Hand-over note, transformer maker, after Tuesday's visit

They build three-phase power transformers and need an on-load tap changer: a switch inside the tank that changes the voltage ratio while the transformer carries load. It sits at the star point. They will take 300 a year.

Electrical: 500 A, 50 Hz, 19 positions, 1,000 V a step. Insulation class 40.5 kV, tested at 85 kV AC and 200 kV impulse. Faults reach 6 kA for 3 s, 15 kA peak. The tapped winding isn't laid out yet; they will bring its leads to suit us, with M10 lugs.

Fit: it hangs through a 640 mm opening, on 24 M12 studs on a 700 mm circle, gasket face 640 to 730 mm. At most 1,850 mm below that face, 200 mm above it, and 460 kg filled with oil. Two pipes arrive with DN20 PN6 flanges.

Oil: up to 90 °C. The switch's oil must stay apart from the tank's and hold 0.6 bar. They refuse to buy a filter plant, so switching mustn't foul it.

Drive: their motor drive comes in level, above the cover, with a coupling bored 18 mm for a 6 x 6 key. It makes 33 turns a change and has 5 Nm to spare. If it loses power halfway, the contacts must not stop between taps. If it runs on past an end position, the switch must block it. A fitter must be able to read the true position from outside.

Service: everything that moves must lift out of the top with the main tank still full.

Cost: 9,000 euros at the works. We are a switchgear works that machines and assembles by hand in small lots. There is no money for hard casting dies, and no automatic assembly.

**Design reasoning**

**What one tap change asks for**

The load must never be broken, so for a moment two neighbouring taps are joined, and something must limit the current between them. A resistor of 1,000 V / 500 A = 2 ohm then holds the circulating current to the load current.

The usual layout has a tap selector that moves without current and a separate switch that takes the load. Here each phase's switching module, from carrier foot to top of take-off ring, is 282 mm tall, so three decks at 295 mm pitch are needed anyway. Three more selector rows at 100 mm each would take the depth from 1,656 to about 1,950 mm, past the limit, and add a second set of contacts to the cost. So one shaft both selects and switches.

Nineteen taps in a circle don't fit either. A pad must carry two fingers side by side, which makes it 88 mm wide, and I want about 25 mm of oil between pads. 19 x 113 mm is a contact circle of 683 mm, wider than the opening. Ten taps at 36° fit on a radius of 178 mm. A change-over selector reverses the tapped winding at mid-position, so nine taps are used twice and the mid-position's once: 19 positions, 648° of shaft travel.

**A wall with 54 live studs**

A metal tank would need a bushing for each terminal. A wound glass-epoxy tube, 440 mm outside with a 10 mm wall, insulates by itself and bears the hot oil. At 0.6 bar its hoop stress is 0.06 x 210 / 10 = 1.3 MPa. Each stud passes through with an O-ring of 3 mm cord in a 2.35 mm gap, a squeeze of 22%.

The contacts are copper forgings, machined and silvered. Thirty tap contacts a unit is 9,000 a year, enough for a forging die; from bar, the wide pad on a thin stem would be mostly chips. The narrowest solid section that carries 500 A all the time, bolt holes aside, is the M16 stem's thread relief, 150 mm²: 3.3 A/mm² at 500 A.

**Keeping arcs out of the oil**

Contacts parting in oil would make carbon, and the customer won't filter. So each phase has two vacuum interrupters, main and transition, each in series with a sliding finger. Epoxy cam segments on the take-off ring lift a lever, which opens the interrupter about 4 mm while its finger crosses the gap.

In shaft degrees, the leading interrupter opens at about 1, its finger leaves at 4 and lands at 12, and it closes at 17. The trailing one opens at 19, its finger crosses from 24 to 32, and it closes at 35. The two are never open together. Backwards the order reverses, and the load still always has a path.

The resistor is a slit nichrome sheet: 46 legs of 154 mm, 4.2 x 0.91 mm in section. 1.1 x 7.1 m / 3.82 mm² = 2.0 ohm. Carrying 500 A for an estimated 50 ms it takes 25 kJ into some 0.23 kg, a rise of about 240 K. Two 16 mm² PTFE leads a phase join it to the module. Both ends turn with the shaft, so no lead flexes.

**Finishing the stroke without the motor**

A motor geared straight to the shaft could stop between taps. Instead it winds two nested springs over a crank of 35 mm throw. I estimate 280 N rising to 1,000 N over the 70 mm stroke: 640 N x 0.07 m = 45 J. The driver turns 144° free, its catch then carries the crank through 180°, and past dead centre the springs throw a ten-slot Geneva wheel 36°. A dog with half a turn of play keeps the Geneva stroke inside that throw; locking arcs hold the shaft otherwise. An oil buffer in the spring tube catches the end.

The 33 turns fix the reduction: a single-start worm on a 33-tooth bronze wheel, then 40:40 spur gears. The lead angle of 4.8° locks itself, so the wound springs can't drive the motor back. With 25 Nm at the wheel and 40% efficiency, the input needs 25 / 33 / 0.4 = 1.9 Nm.

While the springs are being wound, a pin on the driver moves a position wheel one notch. Leaving mid-position for the other side, that wheel throws the change-over 32° before the main shaft moves. Past either end tap the pin meets a blind rim, before the springs can fire. The dial is geared 36:72 from the switching shaft itself, not from the motor side, so it shows where the contacts really are.

**Castings and the other families**

Head, cover, bottom, gear case, change-over hub and elbows are A356 sand castings, machined at the seats: patterns are cheap and 300 a year pays for no die. That gives drafted walls with 3 to 4 mm of stock on most machined faces. Iron is cheaper by the kilo, but head and cover, about 42 kg in aluminium, would gain 70 kg. The flange sits 38 mm off the tube's axis, towards the pipe ports.

Insulating carriers, cams and resistor frames are cast epoxy, screwed to metal. The gear shaft, coupling hub and spring tube are turned C45. The Geneva wheel and crank, the drive crank and the worm are 42CrMo4, for shock and wear. Plates are laser cut and drilled. Bearings, seals, louvre contact bands, sight glass, lugs and fasteners are bought.

**Putting it together, and getting it out again**

Ring studs and take-off rings go in from the bottom deck up, then the tap and change-over contacts, seals, caps and nuts. Bottom and head follow, then a leak test. Their O-rings stand up to 1.6 mm proud of the tube's bore and a square mouth would cut them, so each mouth opens by 2.5 mm over its last 9 mm. The inner edges of the screw holes, which the O-rings also pass, are rounded by hand. The three phase modules are clamped to the shaft and wired on the bench.

The take-off fingers reach a radius of 197 mm, but the head's throat is 185 and the tap pads stand at 178. So the insert goes down 26 mm off centre, is pushed across and drops the last 20 mm into its bush. It comes out the same way. Change-over, spring drive, suction pipe and cover with gear unit follow.

**Check against the note**

- 19 positions: met by layout. 1,000 V a step: to be tested.
- 500 A: not shown yet. The copper runs at 3.3 A/mm², bolt holes aside, and the stems' contact bands are rated 550 A; temperature rise to be tested.
- 6 kA for 3 s: the stem relief warms by about 30 K; contacts to be tested. 15 kA peak: the force that drives the contacts apart is to be worked out for fingers, interrupters and change-over, then tested against their springs, at the fingers an estimated 91 N.
- 85 and 200 kV: to be tested. Tube and shaft insulate the metal bottom and the shaft's foot from earth, and only 55 mm of shaft parts the foot from the lowest saddle. Left floating, they could spark over to it, so a 1.5 mm copper strap bonds the foot to that saddle, and the foot stands on the bottom's bronze bush. The saddle's anodising is milled off under the strap and the lever bridge. Foot and bottom so take the star point's potential, and earthed metal in the tank must keep as far from the bottom as from the star point's terminal. The contact through the oily bush is to be tested.
- Opening 640 mm: met; terminals reach 307 mm from the flange's centre, against 320.
- Studs, pipe flanges, lugs, input coupling: met, with 24 holes of 14 mm on 700 mm, four of 11 mm on 65 mm for DN20 PN6, 10.5 mm eyes for the M10 lugs, and an 18 mm shaft end with a 6 x 6 key.
- Depth 1,850 mm: met, 1,656 with the drain plug. Height 200 mm: met, 174.
- 460 kg: met. The estimate is 375 kg; 215 kg dry with a full 203 litres of oil would make about 395.
- Oil at 90 °C: the tube bears 115 °C and the leads' PTFE 260 °C; the nitrile seals run near their limit, so ageing is to be tested. A tap change heats the resistor sheet to about 90 + 240 = 330 °C in its frame's epoxy grooves, more than epoxy bears for long. How fast it cools is to be worked out, and the grooves lined with mica if that is too slow.
- Separate oil at 0.6 bar: low stress in the tube. The bottom is pushed with 0.06 x π x 210² = 8.3 kN, 0.7 kN on each of its 12 screws, whose hold in the tube's wall is still to be worked out; tightness to be tested.
- Clean oil: to be tested. The trailing interrupter has 5° before its finger leaves. At an estimated 430°/s that is 11.6 ms, little more than a 10 ms half-cycle. Sparking at the change-over depends on their winding: once that is laid out, the voltage across the opening contacts must be worked out, and tie-in resistors added if it is too high.
- Power loss: the springs finish the tap contacts' stroke by design; throw time and buffer to be tested. The change-over follows the motor and can stop halfway, but no tap contact does: the pin leaves the position wheel by about 180 + 20 = 200° of the driver's turn, and the springs fire only at 144 + 180 = 324°. Until the drive goes on, the load stays on the mid-position's tap and the tapped winding floats; sparking across the half-open change-over is to be tested with their winding.
- 33 turns: met. 5 Nm: about 2 estimated without the change-over's friction, to be tested with it.
- Lift-out with the main tank full: met by layout.
- Outside reading: met. The dial follows the shaft. The window shows only about three of its 19 ticks, which alone wouldn't tell the position, so each has its number engraved, 1 to 19, with 10 at mid-position.
- End block: there by layout; its strength against the running motor to be tested.
- 9,000 euros: not costed.

Weak spots I accept or must settle (the model still has the bursting cap):
- Pressure relief in an internal fault: missed. The bursting cap's 0.6 mm web may tear too late to protect the bottom's screws. Before release a bought bursting disc, rated above 0.6 bar and well below those screws' limit, which is still to be worked out, must take its place and be tested in the cover.
- One tap from mid-position the change-over's latch has about 4° of play in the lock disc's 25° gap, on a contact that is flat for 5° to each side. A gap of 32° would leave about 8°, and a slip that far could break 500 A in oil. On paper the latch clears the gap's edges by over 1.5 mm as it swings through; its passage is to be tried.
- Screws in copper are tightened with reduced torque: 1.5 Nm for the cams, 17 Nm for the stems.
- The base plate's dowel holes are reamed together with the head, so the two stay a pair.
- The coupling hub's pinion can only be cut on a gear shaper.
- The leads' heating is calculated, not tested.

design.py (build123d, millimetres) builds the pieces and their assembly, and ends with product, the parts list, where each made piece names the folder of its shop programs. Its other words: bodies: what moves as one, the first standing still; joins: how the copies of a body hold; joints: a tree, each at 0 in the pose drawn; stops: copies that meet at the end of a range; loops: pins that close a linkage; couples: gears, screws, belts and cables; followers: pushed along until they touch; springs: their two ends; order: each copy with the way it comes from, and how far; show: about six seconds of the product at work; stands: false if it is held, hung or bolted down; mounted: what a wall, door or bench holds; pushed: stays until it is moved on; part_of: the larger machine; yearly: how many are made in a year; spec: the ratings, loads, sizes and flows of such a product; harnesses: wires and cables with their ends, holds and runs, cut to length; fills: oil, gas, sand, potting or vacuum in a vessel, not drawn. Part 1 of 4:

FILE: design.py
"""On-load tap changer: three-phase vacuum selector switch, 500 A, 19 positions."""
from math import acos, asin, atan2, cos, degrees, hypot, pi, radians, sin, sqrt, tan

from build123d import *


CUT, KEEP = Mode.SUBTRACT, Mode.INTERSECT


def xy(r, angle):
    return r * cos(radians(angle)), r * sin(radians(angle))


def corner(a, b, opposite):
    """The angle between the sides a and b of a triangle."""
    return degrees(acos((a * a + b * b - opposite * opposite) / (2 * a * b)))


def around(count, first=0):
    return [first + 360 / count * k for k in range(count)]


# ---------------------------------------------------------------- sizes
PITCH = {4: 0.7, 5: 0.8, 6: 1, 8: 1.25, 10: 1.5, 12: 1.75, 16: 1.5, 20: 1.5, 24: 1.5}
CORE = {4: 3.3, 5: 4.2, 6: 5, 8: 6.8, 10: 8.5, 12: 10.2, 16: 14.5, 20: 18.5, 24: 22.5}
DRAFT, STOCK, SEAL_DEPTH, PRESS, LIGHT_PRESS = 2, 4, 2.4, 0.03, 0.016

# Oil compartment
TUBE_R, BORE_R, SPOT_R, SPIGOT_R = 220, 210, 219, 209.8
BOTTOM_Z, TUBE_TOP, FLANGE_Z, COVER_Z = 28, 1525, 1656, 1714
BOTTOM_SCREW_Z, BOTTOM_SCREWS, BOTTOM_SEAL_Z = 50, around(12, -108), 71
HEAD_SCREW_Z, HEAD_SCREWS, HEAD_SEAL_Z = 1498, around(18, -89), 1482
RIM_H, BOSS_H, BUSH_D, BUSH_L, JOURNAL_D = 53, 34, 48, 22, 40
DRAIN, DRAIN_DROP = xy(168, -112), 18
FLANGE_X, FLANGE_R, FLANGE_T, FACE_R, FLANGE_PCD, FLANGE_HOLES = 38, 365, 17, 320, 700, around(24, 9)
HEAD_FOOT, HEAD_TOP, WEB_TOP, THROAT_R, ROOM_R = -196, COVER_Z - FLANGE_Z, 27, 185, 215
LEDGE_Z, COVER_SEAL_R = 1533, 229
PORT_X, PORT_FACE, PORT_Z, PORT_BOLT = 296, 334, 1696, 27
PORTS = [(-80, 0), (0, 0), (80, 35)]  # y and heading of the return, suction and relay ports
TANK_BLEED, EARTH, EARTH_H, BIMETAL_T = xy(298, 38), xy(288, 60), 42, 2
COVER_R, COVER_RIM, COVER_T, COVER_BOLT_R, COVER_BOLTS = 256, 12, 16, 244, around(20, -84)
BURST, BURST_BOLT_R, BURST_BOLTS, BURST_T = xy(110, 60), 94, around(8, 15), 7.94
BLEED, EYES = xy(208, -53), [xy(176, -75), xy(176, 105)]
WINDOW_BOLT_R, WINDOW_BOLTS, GLASS_T = 40, around(4, 20), 8
ELBOW_H, ELBOW_REACH, ELBOW_PCD, FOOT_T = 58, 62, 65, 10

# Wall terminals, take-off rings and cams; heights in a deck count from its row of taps
DECKS, STEP, SHAFT_AT = [233, 528, 823], 36, 10.5
TAPS, STUDS, STUD_Z = around(10, SHAFT_AT), around(5, SHAFT_AT + 90), 87
PAD_R, RAIL_R, PAD_BACK, NECK_D, STEM_TIP, CAP_FLOOR = 178, 182, -22, 19.8, 28, 4
EYE_AT, EYE_T = 35, 10
RING_R, RING_T, RING_Z0, RING_Z1, RING_SEAM = 202, 4.76, 88, 209, -124
RING_IN, HOOP_W = RING_R - RING_T, 12
RING_WINDOWS, WINDOW_ROWS, WINDOW_W, WINDOW_H, TAB_W = around(5, -107), [129, 180], 54, 29, 32
RING_LINES = [106, 150, 162, 200]
CAMS, CAM_R, LOBE_R, LOBE_FOOT, LOBE_TOP, CAM_Z0, CAM_Z1 = around(5, 1.5), 184.5, 180, 8.2, 3.2, 95, 114
POLES, THROW, POLE_Z, ZERO_Z = around(3, -51), 32, 1266, 1148

# Switching shaft and phase modules: x points to the tap in use
SHAFT_D, SHAFT_BORE, SHAFT_Z0, SHAFT_Z1, SHAFT_PIN_Z = 108, 88, 123, 1413, 1383
PIPE_D, PIPE_BORE, PIPE_Z0, PIPE_Z1, LINK_X = 18, 13, 84, 1680, 10
BOND_X, BOND_YS, BOND_RISE, BOND_W, BOND_T = 13, (35, 68), 57, 14, 1.52  # strap from the shaft's foot to the lowest saddle
SADDLE_X, EAR_X, CLAMP_Y, CLAMP_ZS, DOWEL_Z = 66, 24, 68, [0, 70], 35
CHEEK_IN, CHEEK_OUT, FLOOR_Z, SEAT_Z, BRIDGE_Z, BRIDGE_T = 46, 54, -51, -43, 92, 20
BRIDGE_BOLTS = [(54, -38), (54, 38)]
BOTTLE_X, BOTTLE_Y, BOTTLE_D, BOTTLE_BORE, BOTTLE_H, END_T = 104, 27, 48, 40, 76, 1.52
TOUCH_Z, DISC_T, SHIELD_Z, BELLOWS_Z, CUP_Z, STEM_BAND_Z, STEM_TOP = -10, 4, -24, 6, 54, 96, 126
PIVOT_X, PIVOT_Z, POST_Y, LEVER_T, ROLLER_D, ROLLER_TOP, CAM_PLAY = 148, 152, 19, 15.6, 24, 113, 0.5
ROLLER_X = sqrt((CAM_R - CAM_PLAY - ROLLER_D / 2) ** 2 - BOTTLE_Y ** 2)
FINGER_D, FINGER_L, NOSE_R, FINGER_Y, WIPE = 22, 36, 12, 30, 1.5
MOUTH, FINGER_PIN, FINGER_BAND, SOCKET, CONTACT_SPRING_L, BAND_W = 9, 14.5, 33, 40, 19.5, 8  # behind the finger's tip
TIP_X = sqrt((PAD_R - NOSE_R) ** 2 - FINGER_Y ** 2) + NOSE_R
TAKE_OFF_Z = sum(WINDOW_ROWS) / 2
HOLDER_TOP, HOLDER_BOLT_X, HOLDER_LUG_X, CHEEK_SCREWS = 30, 153, 140, [(151, 21), (141, -20)]
FRAME_R, STAVE_R, FRAME_Z0, FRAME_FLOOR, FRAME_Z1, FRAME_EAR = 122, 116, -28, -18, 128, -16
GRID_R, GRID_T, GRID_STRIP, GRID_GAP, GRID_LEGS, GRID_TAB, GRID_SEAT = 111, 0.91, 4.2, 2, 46, 18, 4  # 2 ohm
GRID_L = GRID_LEGS * (GRID_STRIP + GRID_GAP) + GRID_GAP + 2 * GRID_TAB
GRID_MID, GRID_LUG_Z = GRID_R + GRID_T / 2, 65
GRID_ENDS = [180 + side * degrees((GRID_L - GRID_TAB) / 2 / GRID_MID) for side in (1, -1)]

# Resistor leads, their lugs and tie points, placed like the phase module
WIRE_D, WIRE_BEND = 6.3, 20  # over the sleeve; radius of the centre line
LUG_L, LUG_W, LUG_T, LUG_AXIS, LUG_WASHER_T, GRID_LUG_RISE = 30, 12, 2, 5, 0.7, 10
STEM_LINK_X0, STEM_LINK_X1, STEM_LINK_Y, STEM_LINK_W, STEM_LINK_PLAY = 76.5, 127, -28, 30, 0.4
STEM_LINK_BOLTS, STEM_LINK_SEAT = [(120, STEM_LINK_Y + side * 7.5) for side in (1, -1)], FLOOR_Z - 11
STEM_LUG_X, STEM_LUG_Y, LUG_WAY_W, LUG_WAY_H, DRIVER_ROOM = 87, -35, 14, 12, 12
CROSSING_Z, CROSSING_D, RIB_Y, RIB_T, RIB_TIES = 54, 19, 70, 8, [112, 76]
EAR_Y, SUPPORT_T, SUPPORT_H, SUPPORT_BOLT_X, SUPPORT_Z, SUPPORT_TIE_X, SUPPORT_TIE_Z = CLAMP_Y + 10, 8, 22, 15, 49, 53, 45
TIE_SLOT_L, TIE_SLOT_W, TIE_BAR = 7, 3, 5  # for ties 3.6 wide

# Change-over selector; heights count from its bearing
HUB_Z, HUB_R, HUB_TOP, ARM_T, ARM_BOLT_Z, ARM_BOLTS = 1428, 100, 33, 10, 17, [-42.5, 0, 42.5]
ARMS = [pole + THROW / 2 for pole in POLES]
BAR_D, BAR_L, BAR_BACK, GUIDE_SPAN, GUIDE_L = 24, 156, 160, 33, 50
BAR_Z = (POLE_Z + ZERO_Z) / 2 - HUB_Z
ROD_R, ROD_D, THROW_T, THROW_BOLTS = 140, 16, 12.7, [xy(84, -18), xy(84, 18)]

# Spring drive; heights count from the top of the base plate
PLATE_R, PLATE_T, PLATE_BOLT_R, PLATE_BOLTS, PLATE_DOWELS = 211, 12.7, 198, [-84, 14, 76, 154], [45, 215]
PLATE_Z, BRACKET_T, BRACKET_PITCH = LEDGE_Z + PLATE_T, 4.76, 18
MODULE, TEETH, GEAR_Z0, GEAR_Z1 = 3, 40, 10, 28
DIAL_MODULE, PINION_TEETH, DIAL_TEETH, DIAL_GEAR_Z0, DIAL_GEAR_Z1 = 2, 36, 72, -23, -15
INPUT_R, INPUT_AT, CRANK_R, INDEX_SPAN, POST_R, POST_AT = 134, -169.5, 125, 139, 184, 118
DIAL_R = DIAL_MODULE * (PINION_TEETH + DIAL_TEETH) / 2
CRANK_AT = INPUT_AT + corner(INPUT_R, CRANK_R, MODULE * TEETH)
DIAL_AT = CRANK_AT + corner(CRANK_R, DIAL_R, INDEX_SPAN)
INPUT, CRANK, DIAL, POST = xy(INPUT_R, INPUT_AT), xy(CRANK_R, CRANK_AT), xy(DIAL_R, DIAL_AT), xy(POST_R, POST_AT)
TO_POST = degrees(atan2(POST[1] - CRANK[1], POST[0] - CRANK[0]))
TO_DIAL = degrees(atan2(DIAL[1] - CRANK[1], DIAL[0] - CRANK[0]))
STUD_BOLTS = [xy(28.5, a) for a in around(3, DIAL_AT + 60)]
SLEEVE_BOLTS, POST_BOLTS = [xy(37, a) for a in around(4)], [xy(29, a) for a in (-70, 70, 180)]
GENEVA_Z, GENEVA_T, GENEVA_ROLLER_D, LOCK_R, GENEVA_BOLTS = -43, 12, 16, 26, [xy(50, a) for a in around(5)]
GENEVA_ARM, GENEVA_PIN_Z = CRANK_R * sin(radians(STEP / 2)), -21
GENEVA_R = hypot(CRANK_R * cos(radians(STEP / 2)), GENEVA_ROLLER_D / 2)
JAWS, JAW_Z0, JAW_Z1 = [(0, 24), (120, 18), (240, 18)], 1472, 1486  # heading and width: the wide jaw lets it couple one way only
DOG_Z, DOG_PIN_Z, DRUM_TOP, ARM_Z0, ARM_Z1, ARM_W, CRANK_THROW = 50, 58, 73, 74.1, 94.1, 32, 35
CATCH_R, CATCH_D = 37.5, 12
LOST = 180 - degrees(asin((ARM_W + CATCH_D) / 2 / CATCH_R))  # the driver's free turn each way
PLACES_ON_DIAL, NOTCH, INDEX_R, INDEX_D, NOTCH_W = 19, STEP / 2, 48, 10, 10.6
WHEEL_R, WHEEL_Z, WHEEL_T, WHEEL_BOLTS, STOP_R, STOP_D = 91.5, 30, 9.53, [xy(26, a) for a in around(3, 60)], 39, 12
STOP_SEAT, CATCH_SEAT = round(STOP_D - PRESS, 2), round(CATCH_D - PRESS, 2)
SCALLOP_R = hypot(*(Vector(INDEX_SPAN, 0) - Vector(xy(WHEEL_R, NOTCH / 2 - degrees(asin(NOTCH_W / 2 / WHEEL_R)) - 0.6))))
THROW_PIN = xy(78, DIAL_AT - TO_DIAL)
FORK_Z, HORN_L, LATCH_T, LATCH_L, DISC_R, LATCH_BOLTS = 41.5, 36.4, 4.76, 41.2, 66, [40, 70]
LATCH_Z, TAIL = FORK_Z + WHEEL_T, ARMS[1] - DIAL_AT - THROW / 2
STUD_TOP, DIAL_Z, DIAL_D, DIAL_T, DIAL_BOLTS, READ_AT = 45, 128, 110, 1.9, [xy(11, a) for a in around(3)], 20
POINTER, WINDOW = [tuple(Vector(DIAL) + Vector(xy(r, READ_AT)))[:2] for r in (102, 45)]
STRUT_Z, STRUT_L = 109, hypot(POST[0] - CRANK[0], POST[1] - CRANK[1]) - CRANK_THROW
PISTON_AT, CROSS_PIN_AT, SPRING_AT, SPRING_L = 16, 33, 44, 175  # along the strut from its post

# Gear unit; heights count from the top of the cover
CASE_AT, CASE_H, CASE_SEAL_R, CASE_BOLTS, CASE_SPIGOT = 44, 91, 62.5, [xy(46, a) for a in around(4, 45)], 64
LID_T, LID_BOLT_R, LID_BOLTS, FILLER_X = 4.76, 86, around(6, 30), 35
WORM_Z, WORM_D, WHEEL_TEETH, WHEEL_W, BARREL, WORM_SHOULDER = 53, 36, 33, 24, 66, 47
LEAD_ANGLE = degrees(asin(MODULE / WORM_D))
LEAD = pi * MODULE / cos(radians(LEAD_ANGLE))
WORM_X = (WORM_D + WHEEL_TEETH * LEAD / pi) / 2
CAP_D, CAP_T, CAP_BOLTS, GASKET_T, INPUT_KEY_Z = 72, 10, [xy(30, a) for a in around(4, 45)], 0.5, 97
GEAR_BEARINGS, CASE_BORE, COUPLING_Z = [-16, 24], round(47 - LIGHT_PRESS, 3), -122  # bearings 6005 and 6204


# ---------------------------------------------------------------- features
def polar(r, angle, z=0):
    return Rot(0, 0, angle) * Pos(r, 0, z)


def radial(r, angle, z=0):
    """A place whose z points away from the axis and whose x points down."""
    return polar(r, angle, z) * Rot(0, 90, 0)


def on(points, z):
    return [Pos(x, y, z) for x, y in points]


def under(points, z):
    return [Pos(x, y, z) * Rot(180, 0, 0) for x, y in points]


def outline(points):
    """A polygon; a third number rounds that corner."""
    with BuildSketch() as sketch:
        Polygon(*[p[:2] for p in points], align=None)
        for u, v, radius in [p for p in points if len(p) == 3]:
            fillet(sketch.vertices().sort_by_distance((u, v, 0))[0], radius)
    return sketch.sketch


def sector(r0, r1, a0, a1):
    with BuildSketch() as sketch:
        Circle(r1)
        Circle(r0, mode=CUT)
        Polygon((0, 0), *[xy(2 * r1, a0 + (a1 - a0) * k / 4) for k in range(5)], align=None, mode=KEEP)
    return sketch.sketch


def oblong(a, b, width):
    with BuildSketch() as sketch:
        SlotCenterPoint(((a[0] + b[0]) / 2, (a[1] + b[1]) / 2), b, width)
    return sketch.sketch


def gear(module, teeth, backlash, helix=0):
    """Involute teeth of 20 degrees, the first on +x."""
    pitch = module * teeth / 2 / cos(radians(helix))
    pressure = atan2(tan(radians(20)), cos(radians(helix)))
    base, root, tip = pitch * cos(pressure), pitch - 1.25 * module, pitch + module
    radii = [max(base, root) + (tip - max(base, root)) * k / 2 for k in range(3)]
    rolls = [acos(base / r) for r in radii]
    halves = [degrees(pi / 2 / teeth - backlash / 2 / pitch + tan(pressure) - pressure - tan(a) + a) for a in rolls]
    radii[0] = root
    with BuildSketch() as sketch:
        with BuildLine():
            for at in around(teeth):
                rise, fall = [[xy(r, at + side * h) for r, h in zip(radii, halves)] for side in (-1, 1)]
                ThreePointArc(*rise)
                Line(rise[2], fall[2])
                ThreePointArc(*fall)
                Line(fall[0], xy(root, at + 360 / teeth - halves[0]))
        make_face()
    return sketch.sketch


def turned(points, mode=Mode.ADD, at=Pos()):
    """Revolves a section of (r, z) about the z axis of a place."""
    revolve(at * (Plane.XZ * outline(points)), Axis.Z.located(at), mode=mode)


def slab(sketch, z0, z1, mode=Mode.ADD, at=Pos(), taper=0):
    way = Plane(at).z_dir * (1 if z1 > z0 else -1)
    faces = [f if f.normal_at().dot(way) > 0 else -f for f in (at * Pos(0, 0, z0) * sketch).faces()]
    extrude(faces, abs(z1 - z0), taper=taper, mode=mode)


def block(x0, x1, y0, y1, z0, z1, mode=Mode.ADD):
    slab(outline([(x0, y0), (x1, y0), (x1, y1), (x0, y1)]), z0, z1, mode)


def tube(outer, bore, z0, z1, mode=Mode.ADD, at=Pos()):
    turned([(bore / 2, z0), (outer / 2, z0), (outer / 2, z1), (bore / 2, z1)], mode, at)


def boss(d, z0, z1, at=Pos(), mode=Mode.ADD):
    """A cast boss: d across at z1, with draft towards its root at z0."""
    turned([(0, z0), (d / 2 + abs(z1 - z0) * tan(radians(DRAFT)), z0), (d / 2, z1), (0, z1)], mode, at)


def sunk(places, points):
    tool = Solid.revolve((Plane.XZ * outline(points)).face(), 360, Axis.Z)
    add([place * tool for place in places], mode=CUT)


def drilled(places, d, depth, point=False):
    sunk(places, [(0, 0), (d / 2, 0), (d / 2, -depth), (0, -depth - 0.3 * d * point)])


def tapped(places, d, depth):
    """Blind threads, drilled three pitches deeper."""
    r, deep = CORE[d] / 2, depth + 3 * PITCH[d]
    sunk(places, [(0, 0), (d / 2, 0), (d / 2, -depth), (r, -depth), (r, -deep), (0, -deep - 0.6 * r)])


def groove(r, root, z0, z1):
    return [(r, z0), (root, z0), (root, z1), (r, z1)]


def seal_groove(mean_r, z, at=Pos()):
    """A face groove for a cord of 3, squeezed by a fifth."""
    tube(2 * mean_r + 3, 2 * mean_r - 5, z - SEAL_DEPTH, z, CUT, at)


def make_ring(outer, bore, length):
    with BuildPart() as p:
        tube(outer, bore, 0, length)
    return p.part


WALL_SCREWS = [(a, BOTTOM_SCREW_Z) for a in BOTTOM_SCREWS] + [(a, HEAD_SCREW_Z) for a in HEAD_SCREWS]
TAP_SPOTS = [(a, z) for z in DECKS for a in TAPS]
STUD_SPOTS = [(a, z + STUD_Z) for z in DECKS for a in STUDS]
POLE_SPOTS = [(a + side * THROW / 2, POLE_Z) for a in POLES for side in (1, -1)]
ZERO_SPOTS = [(a, ZERO_Z) for a in POLES]
TERMINALS = TAP_SPOTS + STUD_SPOTS + POLE_SPOTS + ZERO_SPOTS
PORT_SEATS = [Pos(PORT_X, y, HEAD_TOP) * Rot(0, 0, heading) for y, heading in PORTS]
PORT_MOUTHS = [Pos(0, y, 0) * radial(PORT_FACE, 0, PORT_Z - FLANGE_Z) for y, _ in PORTS]
PORT_BOLTS = [(0, -PORT_BOLT), (0, PORT_BOLT)]
SIDE, FRONT = Location(Plane.XZ), Location(Plane.YZ)


# ---------------------------------------------------------------- oil compartment
def make_cylinder():
    """Glass-epoxy, wound under vacuum and left unpigmented: it bears oil at 115 C and grows less than its spigots."""
    with BuildPart() as p:
        wide, top = BORE_R + 2.5, TUBE_TOP - BOTTOM_Z  # the mouths lead the O-rings in
        turned([(wide, 0), (TUBE_R, 0), (TUBE_R, top), (wide, top), (BORE_R, top - 9), (BORE_R, 9)], at=Rot(0, 0, 140))
        sunk([radial(SPOT_R, a, z - BOTTOM_Z) for a, z in WALL_SCREWS], [(0, 2), (9, 2), (9, 0), (6, 0), (6, -12), (0, -12)])
        sunk([radial(SPOT_R, a, z - BOTTOM_Z) for a, z in TERMINALS],
             [(0, 2), (18, 2), (18, 0), (12.25, 0), (12.25, -4), (11.25, -4), (11.25, -12), (0, -12)])
    return p.part


BOTTOM_SEAL = BOTTOM_SEAL_Z - BOTTOM_Z
BOTTOM_SPIGOT = [(SPIGOT_R, -1), *groove(SPIGOT_R, BORE_R - 6.4, BOTTOM_SEAL - 5, BOTTOM_SEAL + 5), (SPIGOT_R, RIM_H - 2), (SPIGOT_R - 1, RIM_H)]
BUSH_SEAT = [(0, BOSS_H - BUSH_L), (BUSH_D / 2, BOSS_H - BUSH_L), (BUSH_D / 2, BOSS_H), (45, BOSS_H), (45, 60), (0, 60)]


def bottom_casting():
    top = RIM_H + STOCK
    with BuildPart() as p:
        turned([(0, 0), (216, 0), (214, top), (196, top), (194, 10, 5), (38, 10, 5), (36, BOSS_H + STOCK), (0, BOSS_H + STOCK)])
        for a in around(6, -78):
            loft([polar(0, a, z) * outline([(30, -w), (end, -w), (end, w), (30, w)]) for z, w, end in ((9, 5, 180), (30, 3.5, 44))])
        for a in BOTTOM_SCREWS:
            slab(oblong((194, 0), (199, 0), 24), 8, 36, at=Rot(0, 0, a), taper=DRAFT)
        boss(50, 0, -DRAIN_DROP - 2, Pos(*DRAIN))
    return p.part


def make_bottom():
    with BuildPart() as p:
        add(bottom_casting())
        turned([*BOTTOM_SPIGOT, (190, RIM_H), (190, 60), (220, 60), (220, -1)], CUT)
        turned(BUSH_SEAT, CUT)
        tapped([radial(SPIGOT_R, a, BOTTOM_SCREW_Z - BOTTOM_Z) for a in BOTTOM_SCREWS], 8, 17)
        drilled(on([DRAIN], -DRAIN_DROP), 60, 5)
        drilled(on([DRAIN], 11), 20, 30)
    return p.part


def make_bottom_bush():
    r, bore = BUSH_D / 2 + 0.02, JOURNAL_D / 2
    with BuildPart() as p:
        turned([(bore, 1 - BUSH_L), (r - 0.5, 1 - BUSH_L), (r, 2.5 - BUSH_L), (r, 0), (29, 0), (29, 4), (bore + 1, 4), (bore, 3)])
    return p.part


def make_wall_sleeve():
    with BuildPart() as p:
        turned([(4.2, SPIGOT_R - SPOT_R), (5.9, SPIGOT_R - SPOT_R), (5.9, 0), (8.5, 0), (8.5, 1.5), (4.2, 1.5)])
    return p.part


HEAD_SEAL, SHOULDER, LEDGE = HEAD_SEAL_Z - FLANGE_Z, TUBE_TOP - FLANGE_Z, LEDGE_Z - FLANGE_Z
HEAD_SPIGOT = [(SPIGOT_R - 3, HEAD_FOOT), (SPIGOT_R, HEAD_FOOT + 8), *groove(SPIGOT_R, BORE_R - 3.9, HEAD_SEAL - 3.3, HEAD_SEAL + 3.3), (SPIGOT_R, SHOULDER), (235, SHOULDER)]
HEAD_BORE = [(THROAT_R + 4, HEAD_FOOT), (THROAT_R, HEAD_FOOT + 4), (THROAT_R, LEDGE), (ROOM_R, LEDGE), (ROOM_R, HEAD_TOP)]
COVER_GROOVE = [(COVER_SEAL_R - 4, HEAD_TOP), (COVER_SEAL_R - 4, HEAD_TOP - 4), (COVER_SEAL_R + 2.5, HEAD_TOP - 4), (COVER_SEAL_R + 2.5, HEAD_TOP)]
HEAD_CORE = [(THROAT_R - STOCK, HEAD_FOOT - STOCK), (THROAT_R - STOCK, LEDGE + STOCK), (ROOM_R - STOCK, LEDGE + STOCK, 4), (ROOM_R - STOCK, HEAD_TOP + STOCK)]
FLANGE_RIM = [(FACE_R - 5, 0), (FLANGE_R, 0), (FLANGE_R, FLANGE_T), (336, FLANGE_T), (336, 30), (375, 30), (375, -9), (FACE_R - 5, -9)]


def head_casting():
    top, foot = HEAD_TOP + STOCK, HEAD_FOOT - STOCK
    with BuildPart() as p:
        turned([(0, foot), (213, foot), (215, SHOULDER - STOCK), (223, SHOULDER - STOCK), (226, -8, 5), (243, -8, 6), (244, 15),
                (258, 15), (258, FLANGE_T), (COVER_R, top), (0, top)])
        turned([(0, 14), (FACE_R - 2, 14, 5), (FACE_R, -STOCK), (FLANGE_R + 3, -STOCK), (FLANGE_R + 4, FLANGE_T), (FLANGE_R + 3, FLANGE_T + 3),
                (334, FLANGE_T + 3), (330, WEB_TOP), (0, WEB_TOP)], at=Pos(FLANGE_X, 0))
        slab(outline([(215, -124), (PORT_FACE + 5, -124, 14), (PORT_FACE + 5, 124, 14), (215, 124)]), FLANGE_T, top, taper=DRAFT)
        # The swelling and its rib under the ports
        slab(outline([(225, -75), (340, -75, 30), (340, 110, 45), (210, 110)]), 15, 2, taper=10)
        slab(outline([(248, -62), (327, -62, 20), (327, 97, 35), (248, 97)]), 1, 14, CUT, taper=10)
        turned([(0, 2), (24, 2, 14), (34, 15), (0, 15)], at=Pos(288, 20))
        boss(30, FLANGE_T, EARTH_H + 2, Pos(*EARTH))
        boss(28, FLANGE_T, WEB_TOP + 5, Pos(*TANK_BLEED))
        turned([(0, foot), *HEAD_CORE, (0, top)], CUT)
    return p.part


def make_head():
    with BuildPart() as p:
        add(head_casting())
        turned([(0, -210), (235, -210), *HEAD_SPIGOT[::-1], *HEAD_BORE, *COVER_GROOVE, (380, HEAD_TOP), (380, 70), (0, 70)], CUT)
        turned(FLANGE_RIM, CUT, Pos(FLANGE_X, 0))
        drilled([Pos(FLANGE_X, 0) * polar(FLANGE_PCD / 2, a, FLANGE_T) for a in FLANGE_HOLES], 14, FLANGE_T)  # tank flange, 24 x M12 on 700
        block(PORT_FACE, 380, -130, 130, WEB_TOP - 2, 70, CUT)
        tapped([radial(SPIGOT_R, a, HEAD_SCREW_Z - FLANGE_Z) for a in HEAD_SCREWS], 8, 17)
        tapped([polar(COVER_BOLT_R, a, HEAD_TOP) for a in COVER_BOLTS], 10, 24)
        tapped([polar(PLATE_BOLT_R, a, LEDGE) for a in PLATE_BOLTS], 8, 20)
        drilled([polar(PLATE_BOLT_R, a, LEDGE) for a in PLATE_DOWELS], 10, 14)
        tapped([seat * Pos(*at) for seat in PORT_SEATS for at in PORT_BOLTS], 8, 17)
        drilled(PORT_SEATS, 18, COVER_Z - PORT_Z)
        sunk(PORT_MOUTHS, [(0, 0), (12, 0), (12, -15), (11.25, -15), (11.25, -55), (10.25, -55.6), (10.25, -145), (0, -145)])
        drilled(on([EARTH], EARTH_H + 5) + on([TANK_BLEED], WEB_TOP + 8), 34, 5)
        tapped(on([EARTH], EARTH_H), 12, 16)
        drilled(on([TANK_BLEED], WEB_TOP + 3), 12, 20)
    return p.part


CASE = Pos(*INPUT) * Rot(0, 0, CASE_AT)
BURST_SCREWS = [Pos(*BURST) * polar(BURST_BOLT_R, a, COVER_T) for a in BURST_BOLTS]
WINDOW_SCREWS = [Pos(*WINDOW) * polar(WINDOW_BOLT_R, a, COVER_T) for a in WINDOW_BOLTS]
COVER_FACES = [(0, COVER_T), (226, COVER_T), (230, COVER_RIM), (COVER_R, COVER_RIM), (COVER_R, 0), (ROOM_R - 0.2, 0), (ROOM_R - 0.2, -10), (270, -10), (270, 25), (0, 25)]
COVER_SEALS = [(84, COVER_T, BURST), (28, COVER_T - GLASS_T, WINDOW), (CASE_SEAL_R, COVER_T, INPUT)]


def cover_casting():
    with BuildPart() as p:
        turned([(0, -3), (COVER_R + 4, -3), (COVER_R + 3, COVER_T + 3), (0, COVER_T + 3)])
        for at in EYES:
            boss(28, 0, -19, Pos(*at))
        boss(140, COVER_T + 3, -3, Pos(*BURST), CUT)
    return p.part


def make_cover():
    with BuildPart() as p:
        add(cover_casting())
        turned(COVER_FACES, CUT)
        drilled([polar(COVER_BOLT_R, a, COVER_RIM) for a in COVER_BOLTS], 11, COVER_RIM)
        for at, d in ((BURST, 150), (WINDOW, 46), (INPUT, CASE_SPIGOT)):
            drilled(on([at], COVER_T), d, 20)
        drilled(on([WINDOW], COVER_T), 65, GLASS_T)
        for r, z, at in COVER_SEALS:
            seal_groove(r, z, Pos(*at))
        tapped(BURST_SCREWS + WINDOW_SCREWS, 6, 12)
        tapped(on(EYES, COVER_T), 12, 23.5)
        drilled(on([BLEED], COVER_T), 12, 20)
        drilled([CASE * at for at in on(CASE_BOLTS, COVER_T)], 9, 20)
        drilled([CASE * at for at in on(CASE_BOLTS, -1)], 22, 3)
    return p.part


def make_bursting_cap():
    """The web over the ring groove tears in an internal fault."""
    with BuildPart() as p:
        tube(204, 0, 0, BURST_T)
        tube(150, 136, 0, BURST_T - 0.6, CUT)
        drilled([polar(BURST_BOLT_R, a, BURST_T) for a in BURST_BOLTS], 6.6, BURST_T)
    return p.part


def make_window_ring():
    with BuildPart() as p:
        tube(100, 46, 0, 6.35)
        drilled([polar(WINDOW_BOLT_R, a, 7) for a in WINDOW_BOLTS], 6.6, 7)
    return p.part


def make_window_gasket():
    with BuildPart() as p:
        tube(100, 46, 0, GASKET_T)
        drilled([polar(WINDOW_BOLT_R, a, 1) for a in WINDOW_BOLTS], 6.6, 1)
    return p.part


def make_port_blank():
    with BuildPart() as p:
        slab(oblong((0, -15), (0, 15), 44), 0, FOOT_T)
        drilled(on(PORT_BOLTS, FOOT_T), 9, FOOT_T)
        seal_groove(16.5, 0, Rot(180, 0, 0))
    return p.part


ELBOW_FACE = radial(ELBOW_REACH, 0, ELBOW_H)


def pipe_elbow_casting():
    with BuildPart() as stand:
        turned([(0, -3.5), (37, -2), (37, FOOT_T + 1.5), (17, FOOT_T + 3, 3), (17, ELBOW_H + 18, 14), (0, ELBOW_H + 18.5)])
        slab(outline([(0, -44, 14), (24, -14, 20), (25, 0), (24, 14, 20), (0, 44, 14), (-24, 14, 20), (-25, 0), (-24, -14, 20)]), -5, 90, KEEP)
    with BuildPart() as p:
        tube(90, 0, -20, 5, at=ELBOW_FACE)
        slab(outline([(3, 0), (2, 46), (-13.5, 46), (-15, 0), (-13.5, -46), (2, -46)]), 0, 110, KEEP, Pos(ELBOW_REACH, 0))
        tube(30, 0, -ELBOW_REACH, 0, at=ELBOW_FACE)
        add(stand.part)
    return p.part


def make_pipe_elbow():
    with BuildPart() as p:
        add(pipe_elbow_casting())
        tube(90, 0, -5, 0, CUT)
        tube(100, 0, 0, 5, CUT, ELBOW_FACE)
        drilled([Rot(180, 0, 0)], 20, ELBOW_H + 5, True)
        drilled([ELBOW_FACE], 18, ELBOW_REACH, True)
        drilled([ELBOW_FACE * polar(ELBOW_PCD / 2, a) for a in around(4, 45)], 11, 16)  # EN 1092 DN20 PN6
        drilled(on(PORT_BOLTS, 16), 9, 16)
        drilled(on(PORT_BOLTS, 16), 15, 16 - FOOT_T)
        seal_groove(16.5, 0, Rot(180, 0, 0))
    return p.part


def make_suction_pipe():
    return make_ring(PIPE_D, PIPE_BORE, PIPE_Z1 - PIPE_Z0)


def make_suction_head():
    with BuildPart() as p:
        block(-15, 26, -15, 15, -34, 14)
        drilled(under([(0, 0)], -34), 13, 36, True)
        drilled(under([(0, 0)], -34), PIPE_D + 0.5, 34 - PORT_Z + PIPE_Z1)
        drilled([radial(26, 0)], 12, 26, True)
        drilled([radial(26, 0)], 20.5, 26.5 - LINK_X)
    return p.part


LINK_L, LINK_SEALS = PORT_FACE - 12.5 - LINK_X, [7, 258]


def suction_link_blank():
    with BuildPart() as p:
        turned([(7, 0), (9.3, 0), (10, 2), *[c for z in LINK_SEALS for c in groove(10, 8.65, z - 1.4, z + 1.4)], (10, LINK_L), (7, LINK_L)])
    return p.part


def make_suction_link():
    with BuildPart() as p:
        add(suction_link_blank())
        drilled([radial(10, 0, PORT_X - LINK_X)], 12, 20)
    return p.part


# ---------------------------------------------------------------- wall terminals: z points outward from the cylinder's bore
WALL_AXIS = Pos(0, 0, -BORE_R) * Rot(0, 90, 0)
STEM = [(20, 5), (NECK_D / 2, 5), (NECK_D / 2, 10), (9.3, 11.5), (6.9, 11.5), (6.9, 14.5), (8, 14.5), (8, STEM_TIP - 1.2), (6.8, STEM_TIP), (0, STEM_TIP)]
TAP_PAD, POLE_PAD, ZERO_PAD = (PAD_R, 88, 38), (RAIL_R, 50, 38), (RAIL_R, 136, 22)


def contact_forging(face_r, width=0, height=0):
    """A boss curved to the wall, which keeps it from turning, and a coined pad with a ramp at each end."""
    with BuildPart() as p:
        back = PAD_BACK if width else face_r - BORE_R - 1
        turned([(0, back), (16 - back * 0.06, back), (16, 0), (0, 0)])
        if width:
            x, y = height / 2, width / 2
            slab(outline([(-x, -y, 8), (x, -y, 8), (x, y, 8), (-x, y, 8)]), PAD_BACK, -44, taper=3)
            end = degrees(asin((y - 1) / face_r))
            for side in (1, -1):
                ramp = [xy(face_r - 1, 180 + side * (end - 3)), xy(face_r + 3, 180 + side * (end + 1)), xy(face_r - 5, 180 + side * (end + 1))]
                slab(outline(ramp), -height, height, CUT, WALL_AXIS)
        tube(2 * BORE_R, 2 * face_r, -40, 40, KEEP, WALL_AXIS)
        turned([(0, -2), (11.1, -2), (9.8, STEM_TIP + 1), (0, STEM_TIP + 1)])
    return p.part


def wall_contact(*pad):
    with BuildPart() as p:
        add(contact_forging(*pad))
        turned([*STEM, (0, 35), (20, 35)], CUT)  # M16 x 1.5
    return p.part


def make_tap_contact():
    return wall_contact(*TAP_PAD)


def make_pole_contact():
    return wall_contact(*POLE_PAD)


def make_zero_rail():
    return wall_contact(*ZERO_PAD)


def make_ring_stud():
    with BuildPart() as p:
        add(wall_contact(RING_R))
        tapped(under([(0, 0)], RING_R - BORE_R - 0.1), 8, 12)
    return p.part


def screening_cap(d, height, bore, foot, hole, floor):
    r = d / 2
    with BuildPart() as p:
        turned([(hole / 2, 0), (foot / 2, 0), (foot / 2, 1.2), (bore / 2 + 2.5, 1.5), (r, height * 0.4, height / 4), (r, height, (d - bore) / 3),
                (bore / 2, height, (d - bore) / 8), (bore / 2, floor), (hole / 2, floor)])
    return p.part


def make_screening_cap():
    return screening_cap(48, 20, 38, 35, 20.5, CAP_FLOOR)


def make_large_cap():
    return screening_cap(66, 26, 44, 35, 20.5, CAP_FLOOR)


def make_bolt_cap():
    return screening_cap(28, 12, 19, 22, 9, 3)


def terminal_nut_blank():
    with BuildPart() as p:
        turned([(0, 0), (12, 0), (12, EYE_AT + 11, 9), (0, EYE_AT + 11)])
        sunk([Rot(180, 0, 0)], [(0, 0), (8, 0), (8, -17.5), (7.25, -17.5), (7.25, -20), (0, -20)])  # M16 x 1.5
    return p.part


def make_terminal_nut():
    with BuildPart() as p:
        add(terminal_nut_blank())
        for side in (1, -1):
            block(-13, 13, side * EYE_T / 2, side * 13, EYE_AT - 12.5, 50, CUT)
        drilled([radial(EYE_T / 2, 90, EYE_AT)], 10.5, EYE_T)  # lug M10
    return p.part


NEUTRAL_HOLES = [z - DECKS[0] for z in DECKS] + [DECKS[2] - DECKS[0] + up for up in (50, 80)]


def make_neutral_link():
    """Joins the three take-off rings; its top is the star point's terminal, bar end 25."""
    with BuildPart() as p:
        block(-12.5, 12.5, -5, 5, -12.5, NEUTRAL_HOLES[-1] + 12.5)
        drilled([radial(5, 90, z) for z in NEUTRAL_HOLES], 11, 10)
    return p.part


def make_take_off_ring():
    with BuildPart() as window:
        for r in (RING_IN - 3, RING_R + 2):
            with BuildSketch(Plane.YZ.offset(r)):
                RectangleRounded(2 * r * tan(WINDOW_W / (RING_R + RING_IN)), WINDOW_H, 3)
        loft(ruled=True)
    with BuildPart() as p:
        tube(2 * RING_R + 10, 2 * RING_IN - 10, RING_Z0, RING_Z1)
        for a in STUDS:
            slab(oblong((0, 0), (-10, 0), TAB_W), -8, 2, at=radial(RING_R, a, STUD_Z))
        lines = [c for z in RING_LINES for c in groove(RING_R, RING_R - 0.25, z - 0.25, z + 0.25)]
        turned([(RING_IN, 60), (RING_R, 60), *lines, (RING_R, RING_Z1), (RING_IN, RING_Z1)], KEEP, Rot(0, 0, RING_SEAM))
        add([polar(0, a, z) * window.part for a in RING_WINDOWS for z in WINDOW_ROWS], mode=CUT)
        drilled([radial(RING_R, a, z) for a in CAMS for z in WINDOW_ROWS], 6, 6)
        drilled([radial(RING_R, a, STUD_Z) for a in STUDS], 9, 6)
    return p.part


def make_support_ring():
    return make_ring(2 * RING_IN, 2 * (RING_IN - HOOP_W), 10)


def make_cam_segment():
    """A lobe lies midway between each two taps: it holds an interrupter open while its finger crosses the gap."""
    with BuildPart() as p:
        slab(sector(CAM_R, RING_IN, 0.05 - STEP, STEP - 0.05), CAM_Z0, CAM_Z1)
        for at in (SHAFT_AT - CAMS[0] + side * STEP / 2 for side in (1, -1)):
            with BuildSketch(Plane.XY.offset(CAM_Z0)):
                with BuildLine():
                    ThreePointArc(xy(LOBE_R, at - LOBE_TOP), xy(LOBE_R, at), xy(LOBE_R, at + LOBE_TOP))
                    Polyline(xy(LOBE_R, at + LOBE_TOP), xy(CAM_R, at + LOBE_FOOT), xy(CAM_R + 8, at), xy(CAM_R, at - LOBE_FOOT), xy(LOBE_R, at - LOBE_TOP))
                make_face()
            extrude(amount=CAM_Z1 - CAM_Z0, dir=(0, 0, 1))
        slab(sector(RING_IN - 7, RING_IN, -3, 3), CAM_Z1, WINDOW_ROWS[0] + 8)
        drilled([radial(RING_IN, 0, WINDOW_ROWS[0])], 6.2, 8)
    return p.part


# ---------------------------------------------------------------- switching shaft
def make_switching_shaft():
    with BuildPart() as p:
        tube(SHAFT_D, SHAFT_BORE, 0, SHAFT_Z1 - SHAFT_Z0)
        drilled([radial(SHAFT_D / 2, 0, z + DOWEL_Z - SHAFT_Z0) for z in DECKS], 10, 12)
        drilled([radial(SHAFT_D / 2, a, SHAFT_PIN_Z - SHAFT_Z0) for a in around(3, 60)], 10, 12)
    return p.part


def shaft_foot_blank():
    r, spigot, thrust = JOURNAL_D / 2 - 0.04, SHAFT_BORE / 2 - 0.1, BOTTOM_Z + BOSS_H + 4 - SHAFT_Z0
    with BuildPart() as p:
        turned([(9.5, thrust - 18), (r - 2, thrust - 18), (r, thrust - 15), (r, thrust), (26, thrust), (26, -8, 3), (SHAFT_D / 2, -8),
                (SHAFT_D / 2, 0), (spigot, 0), (spigot, 20, 4), (16, 20), (9.5, 10)])
    return p.part


def make_shaft_foot():
    with BuildPart() as p:
        add(shaft_foot_blank())
        drilled([radial(26, 0, PIPE_Z0 - 8 - SHAFT_Z0)], 10, 52)  # lets the oil in to the suction pipe
        tapped(under([(BOND_X, BOND_YS[0])], BOND_LOW), 6, 12)
    return p.part


BOND_LOW, BOND_HIGH = -8, DECKS[0] - 55 - SHAFT_Z0  # undersides of the foot's flange and of the saddle
BOND_SEATS = under([(BOND_X, BOND_YS[0])], BOND_LOW - BOND_T) + under([(BOND_X, BOND_YS[1])], BOND_HIGH - BOND_T)


def make_bond_strap():
    """Holds the shaft's foot, and through its bush the bottom, at the potential of the lowest saddle."""
    t, y, low, high = BOND_T, BOND_RISE, BOND_LOW, BOND_HIGH
    with BuildPart() as p:
        slab(outline([(29, low - t), (y + t, low - t, 2 + t), (y + t, high - t, 2), (77, high - t), (77, high), (y, high, 2 + t), (y, low, 2), (29, low)]),
             BOND_X - BOND_W / 2, BOND_X + BOND_W / 2, at=FRONT)
        drilled(BOND_SEATS, 6.6, t)
    return p.part


def shaft_head_blank():
    spigot, seat, top = SHAFT_BORE / 2 - 0.1, HUB_Z - SHAFT_Z1, JAW_Z1 - SHAFT_Z1
    with BuildPart() as p:
        turned([(24, -45), (spigot, -45, 4), (spigot, 0), (SHAFT_D / 2, 0), (SHAFT_D / 2, 5), (45, 5), (45, seat), (40, seat),
                *groove(40, 38.25, seat + 22, seat + 24.65), (40, seat + 30), (39, seat + 33), (39, top), (24, top)])
    return p.part


def make_shaft_head():
    with BuildPart() as p:
        add(shaft_head_blank())
        for a, width in JAWS:
            slab(outline([(0, -width / 2), (45, -width / 2), (45, width / 2), (0, width / 2)]), JAW_Z0 - SHAFT_Z1, 80, CUT, Rot(0, 0, a))
        drilled([radial(SHAFT_BORE / 2, a, SHAFT_PIN_Z - SHAFT_Z1) for a in around(3, 60)], 10, 22)
    return p.part


# ---------------------------------------------------------------- phase module
CLAMP_BOLTS = [Pos(0, side * CLAMP_Y) * radial(EAR_X, 0, z) for side in (-1, 1) for z in CLAMP_ZS]
BOTTLES = [(BOTTLE_X, BOTTLE_Y), (BOTTLE_X, -BOTTLE_Y)]  # main, transition
SUPPORT = Pos(SUPPORT_BOLT_X, -EAR_Y, SUPPORT_Z) * SIDE


def make_saddle():
    half = [(2, EAR_Y), (EAR_X, EAR_Y, 2), (EAR_X, 58, 2), (SADDLE_X, CHEEK_OUT, 2)]
    with BuildPart() as p:
        slab(outline(half + [(c[0], -c[1], *c[2:]) for c in half[::-1]]), -55, BRIDGE_Z)
        tube(SHAFT_D, 0, -55, BRIDGE_Z, CUT)
        drilled(CLAMP_BOLTS, 9, EAR_X)
        drilled([radial(SADDLE_X, 0, z) for z in CLAMP_ZS], 8, 14)
        drilled([radial(SADDLE_X, 0, DOWEL_Z)], 10, 14)
        tapped(on(BRIDGE_BOLTS, BRIDGE_Z), 8, 17)
        tapped([SUPPORT], 6, 12)
        tapped(under([(BOND_X, BOND_YS[1])], -55), 6, 12)
    return p.part


def make_contact_carrier():
    back, front, foot = SADDLE_X + 10, 166, -73
    end, half = STEM_LINK_X1 + STEM_LINK_PLAY, STEM_LINK_W / 2 + STEM_LINK_PLAY
    kerb = [(end + 4, half + 4), (back - 4, half + 4), (back - 4, half), (end, half)]
    (bolt_x, inner), (_, outer) = STEM_LINK_BOLTS
    recess = [(STEM_LUG_X - DRIVER_ROOM, outer - DRIVER_ROOM), (bolt_x + DRIVER_ROOM, outer - DRIVER_ROOM),
              (bolt_x + DRIVER_ROOM, inner + DRIVER_ROOM), (STEM_LUG_X - DRIVER_ROOM, inner + DRIVER_ROOM)]
    r, cheek = CROSSING_D / 2, CHEEK_OUT - CHEEK_IN
    with BuildPart() as p:
        slab(outline([(SADDLE_X, foot, 5), (front, foot, 10), (front, BRIDGE_Z, 10), (SADDLE_X, BRIDGE_Z)]), -CHEEK_OUT, CHEEK_OUT, at=SIDE)
        block(back, front, -CHEEK_IN, CHEEK_IN, FLOOR_Z, BRIDGE_Z, CUT)
        for x0, x1, z0, z1 in ((80, 132, FLOOR_Z, 45), (88, 126, 62, 82)):
            slab(outline([(x0, z0, 4), (x1, z0, 4), (x1, z1, 4), (x0, z1, 4)]), -60, 60, CUT, SIDE)
        slab(outline(kerb + [(x, -y) for x, y in kerb[::-1]]), FLOOR_Z, FLOOR_Z + 3, at=Pos(0, STEM_LINK_Y), taper=10)  # locates the transition link
        drilled(on([BOTTLES[0], (HOLDER_BOLT_X, FINGER_Y)], FLOOR_Z), 21, 25)
        drilled(on(BOTTLES[1:], FLOOR_Z), 18, 25)
        drilled(on(STEM_LINK_BOLTS, FLOOR_Z), 5.8, 25)
        slab(outline([(x, y, DRIVER_ROOM) for x, y in recess]), foot, STEM_LINK_SEAT, CUT)  # room for a driver at the link's screws
        drilled([radial(back, 0, z) for z in CLAMP_ZS], 8.5, 10)
        drilled([Pos(x, 0) * radial(CHEEK_OUT, 90, z) for x, z in CHEEK_SCREWS], 6.2, 2 * CHEEK_OUT)
        # The interrupter lead's lug slides in under the link, where it can't turn; its screw is reached from below
        drilled(on([(STEM_LUG_X, STEM_LUG_Y)], FLOOR_Z), LUG_WAY_W, 25)
        block(STEM_LUG_X - LUG_WAY_W / 2, STEM_LUG_X + LUG_WAY_W / 2, -CHEEK_OUT, STEM_LUG_Y, FLOOR_Z - LUG_WAY_H, SEAT_Z, CUT)
        # The finger lead passes the far cheek with its lug on, and is tied to a rib
        turned([(0, -1), (r + 3, -1), (r + 3, 0), (r, 0, 2), (r, cheek, 2), (r + 3, cheek), (r + 3, cheek + 1), (0, cheek + 1)], CUT,
               Pos(HOLDER_LUG_X, CHEEK_OUT, CROSSING_Z) * SIDE)
        with BuildSketch(Plane.XY.offset(CROSSING_Z)):
            add(outline([(SADDLE_X, CHEEK_OUT), (RIB_TIES[0] + 14, CHEEK_OUT), (RIB_TIES[0] + 14, RIB_Y, 10), (SADDLE_X, RIB_Y, 5)]))
            with Locations([(x, RIB_Y - TIE_BAR - TIE_SLOT_W / 2) for x in RIB_TIES]):
                SlotOverall(TIE_SLOT_L, TIE_SLOT_W, mode=CUT)
        extrude(amount=RIB_T / 2, both=True)
    return p.part


def make_lead_support():
    """Holds the interrupter lead off the saddle, which is at take-off potential; its lip on the saddle's ear keeps it from turning."""
    tie, lip, half = SUPPORT_TIE_X - SUPPORT_BOLT_X, EAR_X - SUPPORT_BOLT_X + 0.2, SUPPORT_H / 2
    with BuildPart() as p:
        with BuildSketch():
            add(outline([(-10, -half, 6), (tie + 10, -half, 4), (tie + 10, half, 4), (-10, half, 6)]))
            with Locations([(tie + side * (TIE_BAR + TIE_SLOT_W) / 2, SUPPORT_TIE_Z - SUPPORT_Z) for side in (1, -1)]):
                SlotOverall(TIE_SLOT_L, TIE_SLOT_W, rotation=90, mode=CUT)
        extrude(amount=SUPPORT_T)
        fillet(p.faces().sort_by(Axis.Z)[-1].outer_wire().edges(), 1.5)
        block(lip, lip + 6, -half, half - 4, -5, 0)
        drilled(on([(0, 0)], SUPPORT_T), 6.6, SUPPORT_T)
    return p.part


def make_finger_holder():
    with BuildPart() as p:
        block(TIP_X - SOCKET - 3, TIP_X - MOUTH, FINGER_Y - CHEEK_IN, CHEEK_IN - FINGER_Y, SEAT_Z, HOLDER_TOP)
        drilled([radial(TIP_X, 0)], FINGER_D, SOCKET)
        drilled(on([(TIP_X - FINGER_PIN, 0)], HOLDER_TOP), 4, 47, True)
        drilled([Pos(x, 0) * radial(CHEEK_IN, 90, z) for x, z in CHEEK_SCREWS], 6, 2 * CHEEK_IN)
        tapped(on([(HOLDER_LUG_X, 0)], HOLDER_TOP), 6, 12)
        tapped(under([(HOLDER_BOLT_X, 0)], SEAT_Z), 8, 13)
    return p.part


def make_main_link():
    with BuildPart() as p:
        block(BOTTLE_X - 16, HOLDER_BOLT_X + 13, BOTTLE_Y - 14, BOTTLE_Y + 16, FLOOR_Z, SEAT_Z)
        drilled(on(BOTTLES[:1], SEAT_Z), 10.5, 8)
        drilled(on([(HOLDER_BOLT_X, FINGER_Y)], SEAT_Z), 9, 8)
    return p.part


def make_transition_link():
    """Seat and terminal of the transition interrupter: stem and lug are each bolted to it with no resin in the stack"""
    with BuildPart() as p:
        block(STEM_LINK_X0, STEM_LINK_X1, STEM_LINK_Y - STEM_LINK_W / 2, STEM_LINK_Y + STEM_LINK_W / 2, FLOOR_Z, SEAT_Z)
        drilled(on(BOTTLES[1:], SEAT_Z), 10.5, 8)
        drilled(on([(STEM_LUG_X, STEM_LUG_Y)], SEAT_Z), 6, 8)  # M6
        drilled(on(STEM_LINK_BOLTS, SEAT_Z), 5, 8)  # M5
    return p.part


def contact_finger_blank():
    r, floor = FINGER_D / 2 - 0.05, CONTACT_SPRING_L - SOCKET
    with BuildPart() as p:
        turned([(0, floor), (6.25, floor), (6.25, -FINGER_L), (r - 0.5, -FINGER_L), (r, 0.5 - FINGER_L),
                *groove(r, FINGER_D / 2 - 0.6, -FINGER_BAND, BAND_W - FINGER_BAND), (r, 0.5), (0, 0.5)])
    return p.part


def make_contact_finger():
    """Its nose touches along an upright line; the pin in the slot keeps it so and limits the wipe."""
    with BuildPart() as p:
        add(contact_finger_blank())
        slab(oblong((0, -NOSE_R), (0, -50), 2 * NOSE_R), -15, 15, KEEP, FRONT)
        slab(oblong((0, -FINGER_PIN - WIPE + 0.1), (0, -FINGER_PIN + WIPE - 0.1), 4.2), -15, 15, CUT, FRONT)
    return p.part


def make_envelope():
    return make_ring(BOTTLE_D, BOTTLE_BORE, BOTTLE_H)


def make_end_cap():
    return make_ring(BOTTLE_D - 1, 22.1, END_T)


def make_fixed_stem():
    flange = -BOTTLE_H / 2 - END_T
    with BuildPart() as p:
        turned([(0, SEAT_Z), (14, SEAT_Z), (14, flange), (11, flange), (11, SHIELD_Z), (9, SHIELD_Z), (9, TOUCH_Z - DISC_T), (0, TOUCH_Z - DISC_T)])
        tapped(under([(0, 0)], SEAT_Z), 10, 18.5)
    return p.part


def make_contact_disc():
    with BuildPart() as p:
        turned([(0, 0), (13, 0, 1), (13, DISC_T, 1), (0, DISC_T)])
    return p.part


def make_vapour_shield():
    with BuildPart() as p:
        turned([(9.05, 0), (18, 0, 1.5), (18, 24), (17, 24), (17, 1.5), (9.05, 1.5)])
    return p.part

def make_moving_stem():
    with BuildPart() as p:
        turned([(0, TOUCH_Z + DISC_T), (9, TOUCH_Z + DISC_T), (9, BELLOWS_Z - 2), (15, BELLOWS_Z - 2), (15, BELLOWS_Z), (9, BELLOWS_Z), (9, CUP_Z), (7.95, CUP_Z),
                *groove(7.95, 7.4, STEM_BAND_Z, STEM_BAND_Z + BAND_W), (7.95, STEM_TOP - 1), (7.4, STEM_TOP), (0, STEM_TOP)])
        tapped(on([(0, 0)], STEM_TOP), 6, 12)
    return p.part


def make_bellows():
    return make_ring(30, 23, BOTTLE_H / 2 - BELLOWS_Z)


def make_stem_guide():
    with BuildPart() as p:
        turned([(9.1, -14), (11, -14), (11, 0), (17, 0), (17, 3), (9.1, 3)])
    return p.part


def make_spring_cup():
    with BuildPart() as p:
        turned([(8, 0), (14, 0), (14, 3), (10.2, 3), (10.2, 6), (8, 6)])
    return p.part


def make_closing_spring():
    return make_ring(26, 21, BRIDGE_Z - CUP_Z - 3)


def make_contact_spring():
    return make_ring(12, 8.4, CONTACT_SPRING_L)


def lift_rod_blank():
    top = PIVOT_Z - STEM_TOP + 7
    with BuildPart() as p:
        turned([(0, -10), (2.3, -10), (3, -9.3), (3, 8), (2.3, 8), (2.3, 10), (4.5, 10), (4.5, top - 0.5), (4, top), (0, top)])
    return p.part


def make_lift_rod():
    """Its thread sets the interrupter's stroke; its pin in the lever keeps the bellows from twisting."""
    with BuildPart() as p:
        add(lift_rod_blank())
        drilled([radial(4.5, 90, PIVOT_Z - STEM_TOP)], 4, 9)
    return p.part


def make_lever():
    """Its open notch only lifts the pin, so that the spring holds the interrupter shut as its contacts wear."""
    nose, x, z = BOTTLE_X - PIVOT_X, ROLLER_X - PIVOT_X, ROLLER_TOP - PIVOT_Z
    with BuildPart() as p:
        slab(outline([(nose - 7, 7, 3), (8, 11, 9), (x + 7, z + 18, 6), (x + 7, z), (x - 7, z), (x - 7, z + 12, 8), (-4, -11, 8), (nose - 7, -7, 3)]), -LEVER_T / 2, LEVER_T / 2, at=SIDE)
        drilled([radial(LEVER_T / 2, 90)], 10, LEVER_T)
        slab(outline([(nose - 2.6, -2.05, 2), (nose + 2.6, -2.05, 2), (nose + 2.6, 12), (nose - 2.6, 12)]), -10, 10, CUT, SIDE)
        slab(oblong((nose - 12, 0), (nose + 3, 0), 9.6), -15, 15, CUT)
        tapped(under([(x, 0)], z), 5, 10)
    return p.part
